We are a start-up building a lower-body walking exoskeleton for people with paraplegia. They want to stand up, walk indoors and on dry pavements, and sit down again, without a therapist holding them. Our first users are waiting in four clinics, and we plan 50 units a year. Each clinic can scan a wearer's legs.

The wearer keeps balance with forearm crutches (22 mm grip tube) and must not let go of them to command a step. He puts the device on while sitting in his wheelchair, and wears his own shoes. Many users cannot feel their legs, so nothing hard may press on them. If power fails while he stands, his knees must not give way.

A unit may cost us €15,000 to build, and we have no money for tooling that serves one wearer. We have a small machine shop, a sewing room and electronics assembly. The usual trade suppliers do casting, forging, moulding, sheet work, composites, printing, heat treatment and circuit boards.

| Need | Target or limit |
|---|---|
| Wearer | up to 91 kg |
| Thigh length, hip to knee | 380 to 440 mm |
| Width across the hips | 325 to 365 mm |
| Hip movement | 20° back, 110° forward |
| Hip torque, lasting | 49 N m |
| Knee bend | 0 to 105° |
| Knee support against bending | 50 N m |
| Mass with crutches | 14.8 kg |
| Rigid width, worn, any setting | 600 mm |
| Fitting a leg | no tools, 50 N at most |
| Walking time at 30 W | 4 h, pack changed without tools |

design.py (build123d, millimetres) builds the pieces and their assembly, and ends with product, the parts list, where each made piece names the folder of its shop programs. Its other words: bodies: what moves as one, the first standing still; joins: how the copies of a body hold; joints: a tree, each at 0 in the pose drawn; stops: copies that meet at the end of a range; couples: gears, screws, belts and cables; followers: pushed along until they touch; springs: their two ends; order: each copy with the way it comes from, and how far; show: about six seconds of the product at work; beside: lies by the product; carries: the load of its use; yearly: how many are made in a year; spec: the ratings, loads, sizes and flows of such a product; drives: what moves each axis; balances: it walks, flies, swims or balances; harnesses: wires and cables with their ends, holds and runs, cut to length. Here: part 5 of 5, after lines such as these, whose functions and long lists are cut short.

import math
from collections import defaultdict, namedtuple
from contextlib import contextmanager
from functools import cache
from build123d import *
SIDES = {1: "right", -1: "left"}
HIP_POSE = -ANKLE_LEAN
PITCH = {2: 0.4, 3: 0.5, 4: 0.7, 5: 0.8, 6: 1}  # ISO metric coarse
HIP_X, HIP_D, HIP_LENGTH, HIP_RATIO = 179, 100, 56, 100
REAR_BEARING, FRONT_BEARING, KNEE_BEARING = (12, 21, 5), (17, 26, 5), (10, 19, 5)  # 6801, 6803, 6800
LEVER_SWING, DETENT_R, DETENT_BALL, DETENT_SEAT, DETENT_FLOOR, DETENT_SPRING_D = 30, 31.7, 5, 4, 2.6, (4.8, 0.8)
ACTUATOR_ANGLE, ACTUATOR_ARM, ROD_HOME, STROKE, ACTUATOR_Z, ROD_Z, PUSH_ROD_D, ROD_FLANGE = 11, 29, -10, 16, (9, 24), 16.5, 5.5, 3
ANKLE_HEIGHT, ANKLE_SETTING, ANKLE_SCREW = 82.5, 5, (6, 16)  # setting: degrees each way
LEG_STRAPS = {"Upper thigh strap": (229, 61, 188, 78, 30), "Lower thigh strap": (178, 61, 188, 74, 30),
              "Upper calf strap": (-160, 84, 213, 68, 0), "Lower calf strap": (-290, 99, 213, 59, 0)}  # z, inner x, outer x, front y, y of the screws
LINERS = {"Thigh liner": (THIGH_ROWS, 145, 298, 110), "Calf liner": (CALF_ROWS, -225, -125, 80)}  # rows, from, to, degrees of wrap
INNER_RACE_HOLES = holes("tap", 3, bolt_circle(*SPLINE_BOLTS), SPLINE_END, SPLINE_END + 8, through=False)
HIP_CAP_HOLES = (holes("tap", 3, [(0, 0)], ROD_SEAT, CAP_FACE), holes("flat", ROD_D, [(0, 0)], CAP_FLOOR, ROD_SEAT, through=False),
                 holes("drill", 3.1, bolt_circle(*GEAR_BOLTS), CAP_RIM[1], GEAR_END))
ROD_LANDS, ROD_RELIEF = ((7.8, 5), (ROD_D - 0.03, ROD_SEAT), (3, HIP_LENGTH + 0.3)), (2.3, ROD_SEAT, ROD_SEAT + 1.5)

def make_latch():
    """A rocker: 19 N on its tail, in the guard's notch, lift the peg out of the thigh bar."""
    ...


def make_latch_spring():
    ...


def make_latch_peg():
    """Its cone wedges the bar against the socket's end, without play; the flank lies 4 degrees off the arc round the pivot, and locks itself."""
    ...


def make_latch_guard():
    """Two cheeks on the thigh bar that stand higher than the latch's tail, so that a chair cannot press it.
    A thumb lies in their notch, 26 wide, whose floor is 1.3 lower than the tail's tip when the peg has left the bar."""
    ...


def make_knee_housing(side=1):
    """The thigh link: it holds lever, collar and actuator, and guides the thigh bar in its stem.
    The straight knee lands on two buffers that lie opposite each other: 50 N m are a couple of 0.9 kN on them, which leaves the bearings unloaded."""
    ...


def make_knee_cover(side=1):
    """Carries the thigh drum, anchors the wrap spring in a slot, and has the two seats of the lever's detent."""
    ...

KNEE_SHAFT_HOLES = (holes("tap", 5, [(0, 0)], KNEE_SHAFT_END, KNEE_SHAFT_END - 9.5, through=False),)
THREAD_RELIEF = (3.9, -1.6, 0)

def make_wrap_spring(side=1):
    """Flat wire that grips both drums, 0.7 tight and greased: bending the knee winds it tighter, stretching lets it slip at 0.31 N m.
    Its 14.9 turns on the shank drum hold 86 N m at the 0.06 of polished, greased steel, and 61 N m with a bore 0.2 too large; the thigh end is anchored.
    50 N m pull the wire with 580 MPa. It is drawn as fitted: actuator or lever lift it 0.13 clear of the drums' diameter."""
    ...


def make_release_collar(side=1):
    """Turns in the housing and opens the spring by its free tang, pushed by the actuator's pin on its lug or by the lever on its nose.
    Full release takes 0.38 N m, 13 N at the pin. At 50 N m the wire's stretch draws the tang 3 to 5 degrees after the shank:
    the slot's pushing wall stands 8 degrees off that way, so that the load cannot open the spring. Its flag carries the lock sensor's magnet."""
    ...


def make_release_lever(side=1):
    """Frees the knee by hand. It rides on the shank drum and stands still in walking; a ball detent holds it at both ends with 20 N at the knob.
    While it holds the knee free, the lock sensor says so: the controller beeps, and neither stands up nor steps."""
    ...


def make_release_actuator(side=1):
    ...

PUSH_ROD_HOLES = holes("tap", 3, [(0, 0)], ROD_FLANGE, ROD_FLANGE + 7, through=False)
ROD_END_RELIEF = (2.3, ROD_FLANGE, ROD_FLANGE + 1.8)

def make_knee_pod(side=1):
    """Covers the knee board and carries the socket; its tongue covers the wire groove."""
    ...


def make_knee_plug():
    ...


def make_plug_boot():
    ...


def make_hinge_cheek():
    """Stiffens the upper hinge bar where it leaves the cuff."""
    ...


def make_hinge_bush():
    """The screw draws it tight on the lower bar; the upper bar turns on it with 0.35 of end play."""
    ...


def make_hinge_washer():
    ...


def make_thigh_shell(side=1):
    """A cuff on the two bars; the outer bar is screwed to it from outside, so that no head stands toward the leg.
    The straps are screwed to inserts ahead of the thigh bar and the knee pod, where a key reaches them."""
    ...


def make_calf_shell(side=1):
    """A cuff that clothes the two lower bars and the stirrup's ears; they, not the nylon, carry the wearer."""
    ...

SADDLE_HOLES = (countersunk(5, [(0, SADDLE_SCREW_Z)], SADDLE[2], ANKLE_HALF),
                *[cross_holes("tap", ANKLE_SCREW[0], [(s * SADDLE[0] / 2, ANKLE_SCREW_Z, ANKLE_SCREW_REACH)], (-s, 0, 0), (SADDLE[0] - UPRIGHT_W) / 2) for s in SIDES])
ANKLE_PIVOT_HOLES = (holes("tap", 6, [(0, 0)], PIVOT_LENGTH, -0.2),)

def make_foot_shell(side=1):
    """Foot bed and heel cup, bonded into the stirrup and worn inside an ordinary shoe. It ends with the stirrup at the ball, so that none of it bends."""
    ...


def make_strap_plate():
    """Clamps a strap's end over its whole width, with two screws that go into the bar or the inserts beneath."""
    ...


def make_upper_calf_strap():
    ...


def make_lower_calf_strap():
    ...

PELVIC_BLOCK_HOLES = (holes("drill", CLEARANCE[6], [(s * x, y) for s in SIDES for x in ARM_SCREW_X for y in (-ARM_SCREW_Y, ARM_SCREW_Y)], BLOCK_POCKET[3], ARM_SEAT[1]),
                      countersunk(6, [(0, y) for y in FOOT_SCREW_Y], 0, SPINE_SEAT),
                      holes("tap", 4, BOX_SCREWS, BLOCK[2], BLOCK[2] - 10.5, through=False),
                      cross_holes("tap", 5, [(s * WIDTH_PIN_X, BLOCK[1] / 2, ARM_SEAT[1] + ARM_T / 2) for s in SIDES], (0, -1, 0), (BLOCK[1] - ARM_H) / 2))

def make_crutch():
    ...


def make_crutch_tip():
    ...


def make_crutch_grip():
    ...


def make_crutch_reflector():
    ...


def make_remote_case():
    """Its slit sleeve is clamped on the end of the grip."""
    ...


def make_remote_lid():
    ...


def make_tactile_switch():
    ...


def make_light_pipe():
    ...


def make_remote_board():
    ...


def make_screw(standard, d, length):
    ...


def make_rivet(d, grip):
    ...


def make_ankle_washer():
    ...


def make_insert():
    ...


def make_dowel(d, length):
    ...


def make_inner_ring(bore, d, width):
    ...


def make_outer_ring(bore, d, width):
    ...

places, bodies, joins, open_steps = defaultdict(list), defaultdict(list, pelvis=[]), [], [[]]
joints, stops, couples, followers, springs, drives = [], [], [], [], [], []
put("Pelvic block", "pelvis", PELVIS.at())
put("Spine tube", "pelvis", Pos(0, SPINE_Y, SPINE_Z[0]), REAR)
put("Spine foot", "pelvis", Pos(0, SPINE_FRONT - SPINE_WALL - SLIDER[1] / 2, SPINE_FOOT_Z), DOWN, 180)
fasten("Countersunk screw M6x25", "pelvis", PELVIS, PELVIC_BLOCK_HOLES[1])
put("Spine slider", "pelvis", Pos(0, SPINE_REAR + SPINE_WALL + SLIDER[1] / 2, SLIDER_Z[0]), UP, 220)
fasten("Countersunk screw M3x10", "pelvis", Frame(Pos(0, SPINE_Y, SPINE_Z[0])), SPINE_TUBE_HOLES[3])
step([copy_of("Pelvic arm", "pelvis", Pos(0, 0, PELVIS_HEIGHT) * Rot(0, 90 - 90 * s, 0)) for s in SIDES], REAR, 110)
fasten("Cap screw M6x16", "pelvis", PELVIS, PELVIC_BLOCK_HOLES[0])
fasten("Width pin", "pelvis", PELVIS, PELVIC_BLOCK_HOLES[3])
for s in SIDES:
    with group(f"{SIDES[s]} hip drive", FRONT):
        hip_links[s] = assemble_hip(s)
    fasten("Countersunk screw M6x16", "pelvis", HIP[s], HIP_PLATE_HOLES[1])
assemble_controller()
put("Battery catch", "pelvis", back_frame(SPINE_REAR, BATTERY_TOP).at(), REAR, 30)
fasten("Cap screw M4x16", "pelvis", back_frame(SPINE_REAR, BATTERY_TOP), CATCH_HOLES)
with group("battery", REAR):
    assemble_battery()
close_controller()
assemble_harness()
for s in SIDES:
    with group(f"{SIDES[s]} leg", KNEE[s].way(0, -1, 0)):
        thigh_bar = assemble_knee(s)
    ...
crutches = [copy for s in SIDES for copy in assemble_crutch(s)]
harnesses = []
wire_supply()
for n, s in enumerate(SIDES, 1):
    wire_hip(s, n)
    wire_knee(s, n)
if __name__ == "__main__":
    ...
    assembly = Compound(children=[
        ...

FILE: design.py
        *[place * piece for piece in [make_upper_calf_strap()] for place in places["Upper calf strap"]],  # Upper calf strap
        *[place * piece for piece in [make_lower_calf_strap()] for place in places["Lower calf strap"]],  # Lower calf strap
        *[place * piece for piece in [make_strap_plate()] for place in places["Strap plate"]],  # Strap plate
        *[place * piece for piece in [make_hinge_cheek()] for place in places["Hinge cheek"]],  # Hinge cheek
        *[place * piece for piece in [make_hinge_washer()] for place in places["Hinge washer"]],  # Hinge washer
        *[place * piece for piece in [make_hinge_bush()] for place in places["Hinge bush"]],  # Hinge bush
        *[place * piece for piece in [make_latch_spring()] for place in places["Latch spring"]],  # Latch spring
        *[place * piece for piece in [make_latch()] for place in places["Latch"]],  # Latch
        *[place * piece for piece in [make_latch_peg()] for place in places["Latch peg"]],  # Latch peg
        *[place * piece for piece in [make_latch_guard()] for place in places["Latch guard"]],  # Latch guard
        *[place * piece for piece in [make_knee_plug()] for place in places["Knee plug"]],  # Knee plug
        *[place * piece for piece in [make_plug_boot()] for place in places["Plug boot"]],  # Plug boot
        places["Left knee housing"][0] * make_knee_housing(-1),  # Left knee housing-1
        places["Left release lever"][0] * make_release_lever(-1),  # Left release lever-1
        places["Left release collar"][0] * make_release_collar(-1),  # Left release collar-1
        places["Left release actuator"][0] * make_release_actuator(-1),  # Left release actuator-1
        places["Left wrap spring"][0] * make_wrap_spring(-1),  # Left wrap spring-1
        places["Left knee cover"][0] * make_knee_cover(-1),  # Left knee cover-1
        places["Left knee pod"][0] * make_knee_pod(-1),  # Left knee pod-1
        places["Left thigh shell"][0] * make_thigh_shell(-1),  # Left thigh shell-1
        places["Left calf shell"][0] * make_calf_shell(-1),  # Left calf shell-1
        places["Left foot shell"][0] * make_foot_shell(-1),  # Left foot shell-1
        *[place * piece for piece in [make_crutch()] for place in places["Crutch"]],  # Crutch
        *[place * piece for piece in [make_crutch_tip()] for place in places["Crutch tip"]],  # Crutch tip
        *[place * piece for piece in [make_crutch_grip()] for place in places["Crutch grip"]],  # Crutch grip
        *[place * piece for piece in [make_crutch_reflector()] for place in places["Crutch reflector"]],  # Crutch reflector
        places["Remote case"][0] * make_remote_case(),  # Remote case-1
        places["Remote board"][0] * make_remote_board(),  # Remote board-1
        *[place * piece for piece in [make_tactile_switch()] for place in places["Tactile switch"]],  # Tactile switch
        places["Remote lid"][0] * make_remote_lid(),  # Remote lid-1
        *[place * piece for piece in [make_light_pipe()] for place in places["Light pipe"]],  # Light pipe
        *[place * piece for piece in [make_inner_ring(*KNEE_BEARING)] for place in places["Bearing 6800 inner ring"]],  # Bearing 6800 inner ring
        *[place * piece for piece in [make_outer_ring(*KNEE_BEARING)] for place in places["Bearing 6800 outer ring"]],  # Bearing 6800 outer ring
        *[place * piece for piece in [make_inner_ring(*REAR_BEARING)] for place in places["Bearing 6801 inner ring"]],  # Bearing 6801 inner ring
        *[place * piece for piece in [make_outer_ring(*REAR_BEARING)] for place in places["Bearing 6801 outer ring"]],  # Bearing 6801 outer ring
        *[place * piece for piece in [make_inner_ring(*FRONT_BEARING)] for place in places["Bearing 6803 inner ring"]],  # Bearing 6803 inner ring
        *[place * piece for piece in [make_outer_ring(*FRONT_BEARING)] for place in places["Bearing 6803 outer ring"]],  # Bearing 6803 outer ring
        *[place * piece for piece in [make_screw("ISO7380", 3, 12)] for place in places["Button screw M3x12"]],  # Button screw M3x12
        *[place * piece for piece in [make_screw("ISO7380", 3, 16)] for place in places["Button screw M3x16"]],  # Button screw M3x16
        *[place * piece for piece in [make_screw("ISO7380", 3, 6)] for place in places["Button screw M3x6"]],  # Button screw M3x6
        *[place * piece for piece in [make_screw("ISO7380", 3, 8)] for place in places["Button screw M3x8"]],  # Button screw M3x8
        *[place * piece for piece in [make_screw("ISO7380", 4, 10)] for place in places["Button screw M4x10"]],  # Button screw M4x10
        *[place * piece for piece in [make_screw("ISO7380", 4, 12)] for place in places["Button screw M4x12"]],  # Button screw M4x12
        *[place * piece for piece in [make_screw("ISO7380", 4, 16)] for place in places["Button screw M4x16"]],  # Button screw M4x16
        *[place * piece for piece in [make_screw("ISO7380", 5, 10)] for place in places["Button screw M5x10"]],  # Button screw M5x10
        *[place * piece for piece in [make_screw("ISO7380", 5, 20)] for place in places["Button screw M5x20"]],  # Button screw M5x20
        *[place * piece for piece in [make_screw("ISO7380", 5, 8)] for place in places["Button screw M5x8"]],  # Button screw M5x8
        *[place * piece for piece in [make_screw("ISO4762", 2, 5)] for place in places["Cap screw M2x5"]],  # Cap screw M2x5
        *[place * piece for piece in [make_screw("ISO4762", 3, 10)] for place in places["Cap screw M3x10"]],  # Cap screw M3x10
        *[place * piece for piece in [make_screw("ISO4762", 4, 16)] for place in places["Cap screw M4x16"]],  # Cap screw M4x16
        *[place * piece for piece in [make_screw("ISO4762", 6, 16)] for place in places["Cap screw M6x16"]],  # Cap screw M6x16
        *[place * piece for piece in [make_screw("ISO10642", 3, 10)] for place in places["Countersunk screw M3x10"]],  # Countersunk screw M3x10
        *[place * piece for piece in [make_screw("ISO10642", 3, 12)] for place in places["Countersunk screw M3x12"]],  # Countersunk screw M3x12
        *[place * piece for piece in [make_screw("ISO10642", 3, 6)] for place in places["Countersunk screw M3x6"]],  # Countersunk screw M3x6
        *[place * piece for piece in [make_screw("ISO10642", 3, 16)] for place in places["Countersunk screw M3x16"]],  # Countersunk screw M3x16
        *[place * piece for piece in [make_screw("ISO10642", 3, 20)] for place in places["Countersunk screw M3x20"]],  # Countersunk screw M3x20
        *[place * piece for piece in [make_screw("ISO10642", 3, 30)] for place in places["Countersunk screw M3x30"]],  # Countersunk screw M3x30
        *[place * piece for piece in [make_screw("ISO10642", 4, 12)] for place in places["Countersunk screw M4x12"]],  # Countersunk screw M4x12
        *[place * piece for piece in [make_screw("ISO10642", 4, 20)] for place in places["Countersunk screw M4x20"]],  # Countersunk screw M4x20
        *[place * piece for piece in [make_screw("ISO10642", 6, 16)] for place in places["Countersunk screw M6x16"]],  # Countersunk screw M6x16
        *[place * piece for piece in [make_screw("ISO10642", 6, 25)] for place in places["Countersunk screw M6x25"]],  # Countersunk screw M6x25
        *[place * piece for piece in [make_dowel(3, 8)] for place in places["Dowel 3x8"]],  # Dowel 3x8
        *[place * piece for piece in [make_dowel(3, 10)] for place in places["Dowel 3x10"]],  # Dowel 3x10
        *[place * piece for piece in [make_dowel(4, 40)] for place in places["Dowel 4x40"]],  # Dowel 4x40
        *[place * piece for piece in [make_dowel(5, 10)] for place in places["Dowel 5x10"]],  # Dowel 5x10
        *[place * piece for piece in [make_rivet(4, 8)] for place in places["Rivet 4x8"]],  # Rivet 4x8
        *[place * piece for piece in [make_rivet(4, 10)] for place in places["Rivet 4x10"]],  # Rivet 4x10
        *[place * piece for piece in [make_ankle_washer()] for place in places["Ankle washer"]],  # Ankle washer
        *[place * piece for piece in [make_screw("ISO7380", 6, 10)] for place in places["Button screw M6x10"]],  # Button screw M6x10
        *[place * piece for piece in [make_screw("ISO10642", 5, 14)] for place in places["Countersunk screw M5x14"]],  # Countersunk screw M5x14
        *[place * piece for piece in [make_insert()] for place in places["Insert M4x6"]],  # Insert M4x6
        *[place * piece for piece in [make_screw("ISO4026", *ANKLE_SCREW)] for place in places["Set screw M6x16"]],  # Set screw M6x16
        *[place * piece for piece in [make_screw("TAPPING", 2.2, 6.5)] for place in places["Tapping screw 2.2x6.5"]],  # Tapping screw 2.2x6.5
        *[place * piece for piece in [make_screw("TAPPING", 2.2, 9.5)] for place in places["Tapping screw 2.2x9.5"]],  # Tapping screw 2.2x9.5
        places["Tapping screw 2.9x13"][0] * make_screw("TAPPING", 2.9, 13),  # Tapping screw 2.9x13-1
        *[place * piece for piece in [make_screw("TAPPING", 2.9, 9.5)] for place in places["Tapping screw 2.9x9.5"]],  # Tapping screw 2.9x9.5
    ])


def made(material, finish, *names, **more):
    return {name: {"folder": name.lower().replace(" ", "_"), "material": material, "finish": finish, **more} for name in names}


def bought(name, material, finish, grams, **more):
    return {"bought": name, "material": material, "finish": finish, "grams": grams, **more}


def both(*names):
    return [f"{side.title()} {name}" for name in names for side in SIDES.values()]


def thread(male, d, z0, z1, pitch=None):
    return [{"male": male, "d": d, "pitch": pitch or PITCH[d], "from": [0, 0, z0], "to": [0, 0, z1]}]


def tapped(*sets):
    return [{"male": False, "d": h.d, "pitch": PITCH[h.d], "from": list(at), "to": list(Vector(at) + Vector(h.way) * h.depth)} for h in sets if h.kind == "tap" for at in h.at]


def stride(swing, stance):
    """One step: the trailing knee is freed, its hip throws the leg forward, and the knee locks before the heel lands."""
    hips = lambda forward, back: {f"{SIDES[swing]} hip": forward - HIP_POSE, f"{SIDES[stance]} hip": back - HIP_POSE}
    knee = f"{SIDES[swing]} knee"
    return [{"move": {f"{knee} release": STROKE}, "seconds": 0.35}, {"move": {**hips(28, -2), knee: 60}, "seconds": 0.7},
            {"move": {**hips(20, -14), knee: 0, f"{knee} release": 0}, "seconds": 0.6}]


GEAR = "strain wave reducer, hat type, size 20, 100:1, 52 N m rated, 107 N m peak, with crossed roller bearing"
MOTOR = "frameless flat brushless motor 85 x 14, 24 V 7 A, 0.7 N m, 2100 rpm, with Hall sensors"
ACTUATOR = "linear servo actuator 57.5 x 30 x 15, 12 V 0.5 A, 30 N, 80 mm/s, steep lead screw, back-drivable with 4 N, position feedback"
STANDARDS = {"Cap screw": "ISO4762", "Button screw": "ISO7380", "Countersunk screw": "ISO10642", "Tapping screw": "TAPPING", "Set screw": "ISO4026", "Insert": "INSERT", "Rivet": "RIVET", "Dowel": "ISO2338"}
ANODISED, BRIGHT, CASE, CLOTH = "black anodised", "aluminium", "#2b2927 plastic", "black fabric"

product = {
    "name": "Lower-body walking exoskeleton",
    "yearly": 50,
    "pieces": {
        **made("aluminium 7075-T6", ANODISED, "Pelvic arm", "Hip link", "Thigh clamp", "Yoke", "Right release lever", *both("hip plate", "release collar")),
        **made("aluminium 7075-T6", ANODISED, "Pelvic block", threads=tapped(*PELVIC_BLOCK_HOLES)),
        **made("aluminium 7075-T6", BRIGHT, "Latch", "Left release lever", "Thigh upright", "Shank upright", "Lower hinge bar"),
        **made("aluminium 5052-H32", ANODISED, "Strap plate", "Stirrup"),
        **made("aluminium 7075-T6", BRIGHT, "Ankle saddle", threads=tapped(*SADDLE_HOLES)),
        **made("aluminium 6061-T6", ANODISED, "Motor housing", "Controller box", "Spine tube", "Spine slider", "Socket plate", *both("knee housing", "knee cover")),
        **made("aluminium 6061-T6", ANODISED, "Hip cap", threads=tapped(*HIP_CAP_HOLES)),
        **made("aluminium 6061-T6", BRIGHT, "End shield", "Hip ring", "Bar bridge", "Spine foot", "Belt plate", "Latch guard"),
        **made("alloy steel 42CrMo4", "steel", "Rotor shaft", "Bearing spacer"),
        **made("case-hardening steel 16MnCr5", "steel", "Shank drum", "Thigh drum"),
        **made("case-hardening steel 16MnCr5", "steel", "Knee shaft", threads=tapped(*KNEE_SHAFT_HOLES)),
        **made("stainless steel 17-4PH", "stainless steel", "Thigh bar"),  # cut from bar that is sold aged to H1025
        **made("stainless steel 304", "stainless steel", "Upper hinge bar", "Hinge cheek", "Latch peg"),
        **made("stainless steel 304", "stainless steel", "Ankle pivot", threads=tapped(*ANKLE_PIVOT_HOLES)),
        **made("spring steel", "steel", "Latch spring", "Return spring", "Detent spring", "Battery latch spring", *both("wrap spring")),
        **made("brass C360", "brass", "Encoder rod", threads=thread(True, 3, ROD_RELIEF[2], HIP_LENGTH + 0.3)),
        **made("brass C360", "brass", "Magnet screw", threads=thread(True, 5, THREAD_RELIEF[1], -8)),
        **made("brass C360", "brass", "Rod end", threads=thread(True, 3, ROD_END_RELIEF[2], ROD_FLANGE + 6)),
        **made("brass C360", "brass", "Width pin", threads=thread(True, 5, THREAD_RELIEF[1], -7.5)),
        **made("phosphor bronze", "bronze", "Hinge bush", "Drum bush"),
        **made("acetal (POM)", "black plastic", "Hinge washer", "Rod bush"),
        **made("PA12", "#141416 gloss paint", "Shin shell", *both("thigh shell", "calf shell", "foot shell")),
        **made("PA12", CASE, "Controller lid", "Battery case", "Battery lid", "Battery latch", "Battery catch", "Cell holder", "Hip inner cover", "Remote case", "Remote lid", *both("knee pod")),  # flame-retardant round the cells
        **made("fabric", CLOTH, *LEG_STRAPS, "Back pad", "Yoke band", "Waist belt", "Belt binding", "Belt tab", "Shoulder strap", "Front strap", *both("pad binding")),
        **made("foam", "dark grey foam", *LINERS, "Lumbar pad", "Hip pad", "Belt lining", "Shin pad", "Insole", "Toe pad"),
        **made("rubber EPDM", "black rubber", "Bar pad"),
        **made("nickel silver", "nickel", "Cell link", "Pack terminal"),
        **made("FR4", "green", "Main board", "Drive board", "Encoder board", "Knee board", "Protection board", "Remote board"),
        "Stator": bought(MOTOR, "electrical steel", "copper", 200),
        "Rotor": bought(MOTOR, "steel", "nickel", 42),
        "Circular spline": bought(GEAR, "steel", "steel", 92),
        "Flexspline": bought(GEAR, "steel", "steel", 122),
        "Wave generator": bought(GEAR, "steel", "steel", 90),
        "Output bearing inner ring": bought(GEAR, "steel", "steel", 200, threads=tapped(INNER_RACE_HOLES)),
        "Output bearing outer ring": bought(GEAR, "steel", "steel", 206),
        "Lip seal": bought("rotary lip seal 70 x 78 x 5 NBR", "rubber NBR", "black rubber", 6),
        "Wave washer": bought("wave washer for a 21 mm bearing seat, 20 N", "spring steel", "steel", 0.2, flexible=True),
        "O ring": {"bought": "ORING 63.5x1.5", "material": "rubber NBR"},
        "Encoder magnet": {"bought": "MAGNET 6x2.5"},
        **{name: bought(ACTUATOR, "PA6-GF30", "black plastic", 42) for name in both("release actuator")},
        "Actuator rod": bought(ACTUATOR, "stainless steel 304", "stainless steel", 7, threads=tapped(PUSH_ROD_HOLES)),
        "Detent ball": {"bought": f"BALL {DETENT_BALL}"},
        "Ankle washer": bought("wide washer 6.4 x 18 x 1.6", "stainless steel 304", "stainless steel", 2.8),
        "Bumper": bought("polyurethane round cord 5 x 5.5, 90 Shore A", "TPU", "black rubber", 0.13),
        "Buffer": bought("polyurethane round cord 10 x 5.5, 95 Shore A", "TPU", "black rubber", 0.5),
        "Flag magnet": {"bought": "MAGNET 3x2"},
        "Lock sensor": bought("potted Hall sensor 20 x 4.8 x 3 with three leads, unipolar, open drain, 3.3 V 3 mA", "PBT-GF30", "black plastic", 0.6),
        "Tang sleeve": bought("plain spacer for M3, 5 x 3.2 x 3", "brass", "nickel", 0.3),
        "Knee socket": bought("push-pull socket 0B, 4 poles, M9", "brass", "chrome", 3.5, threads=thread(True, 9, 0, -7, 0.6)),
        "Socket nut": bought("panel nut M9x0.6", "brass", "nickel", 0.7, threads=thread(False, 9, 0, 2, 0.6)),
        "Plug boot": bought("bend relief for a 0B plug and 5 mm cable", "TPU", "black rubber", 0.4),
        "Knee plug": bought("push-pull plug 0B, 4 poles", "brass", "chrome", 11),
        **{name: bought("latching push button switch 12 mm, 36 V 2 A", "stainless steel 304", "stainless steel", 9, threads=thread(True, 12, 0, -9, 1)) for name in ("Stop button", "Power button")},
        "Tactile switch": bought("tactile switch 6 x 6 with round cap, 12 V 50 mA", "PA6", "white plastic", 0.5),
        "Aerial": bought("self-adhesive flexible 2.4 GHz antenna 35 x 9, with 100 mm of 1.13 coax and a U.FL plug", "PET", "black plastic", 0.7),
        "Light pipe": bought("light pipe 2 x 7", "PC", "clear", 0.03),
        "Button nut": bought("panel nut M12x1", "brass", "nickel", 1, threads=thread(False, 12, 0, 2, 1)),
        "Battery socket": bought("slide-in blade battery socket, touch-proof, 2 poles, 60 V 25 A", "PBT-GF30 V0", "black plastic", 5),
        "Battery plug": bought("slide-in blade battery plug, 2 poles, 60 V 25 A", "PBT-GF30 V0", "black plastic", 5),
        "Cell": bought("lithium-ion cell 21700, 3.6 V 5 Ah, 15 A", "steel", "#3f7f5f plastic", 69),
        "Cell insulator": bought("self-adhesive fish paper ring 21 x 11", "card", "dark green paint", 0.1),
        "Cable grommet": bought("split cable grommet for 8 and 5 mm", "rubber EPDM", "black rubber", 3),
        "Cable clip": bought("P-clip for 5 mm cable", "PA6", "black plastic", 0.5),
        "Thermal pad": bought("thermal gap pad 40 x 14 x 3.5", "silicone", "grey rubber", 5),
        "Belt zip": bought("coil zip chain No. 5, by the metre", "fabric", "#3a3734 plastic", 4),
        "Zip slider": bought("clip-on zip slider No. 5", "zinc", "nickel", 2),
        "Strap buckle": bought("side-release buckle for 38 mm webbing, ladder lock at both ends", "acetal (POM)", "black plastic", 15),
        "Shoulder buckle": bought("side-release buckle for 40 mm padded webbing, ladder lock at one end", "acetal (POM)", "black plastic", 16),
        "Crutch": bought("telescoping forearm crutch with cuff", "aluminium 6061-T6", "black paint", 470),
        "Crutch tip": bought("crutch tip for 19 mm tube", "rubber NR", "black rubber", 45),
        "Crutch grip": bought("crutch hand grip for 22 mm tube", "rubber EPDM", "black rubber", 45),
        "Crutch reflector": bought("self-adhesive reflector 19 mm", "acrylic", "#a01824 plastic", 1),
        **{name: {"bought": f"BEARING {name.split()[1]}"} for name in places if name.startswith("Bearing 6")},
        **{name: {"bought": f"{STANDARDS[kind]} {size}"} for name in places for kind, _, size in [name.rpartition(" ")] if kind in STANDARDS},
        "Dowel 5x10": bought("hardened dowel pin ISO 8734 A 5 m6 x 10, 550 to 650 HV", "bearing steel 100Cr6", "steel", 1.5),  # the hip's end stop
        "Button screw M3x12": {"bought": "ISO7380 M3x12", "finish": "stainless steel"},
        "Set screw M6x16": {"bought": "ISO4026 M6x16", "finish": "stainless steel"},
    },
    "bodies": bodies,
    "joins": joins,  # every screw in metal goes in with medium thread lock; only that of the pivots and magnet carriers is listed
    "joints": joints,  # hip width and back height are set by moving screws to other holes, and have no joint here
    "stops": stops,
    "followers": followers,
    "couples": couples,
    "springs": springs,
    "drives": drives,
    "harnesses": harnesses,
    "order": open_steps[0],
    "balances": True,
    "beside": crutches,
    "show": [*stride(-1, 1), *stride(1, -1)] * 2,  # the knees have no motor: the throw of the thigh swings them
    "carries": [{"on": [f"{name}-1" for name in both("foot shell")], "newtons": 893}],  # a wearer of 91 kg
    "spec": {
        "grams": 14800,
        "volts": 25.2, "watts": 30, "run_hours": 4,
        "loads": [{"joint": f"{side} {axis}", "newton_metres": torque} for side in SIDES.values() for axis, torque in (("hip", 49), ("knee", 50))],
    },
}
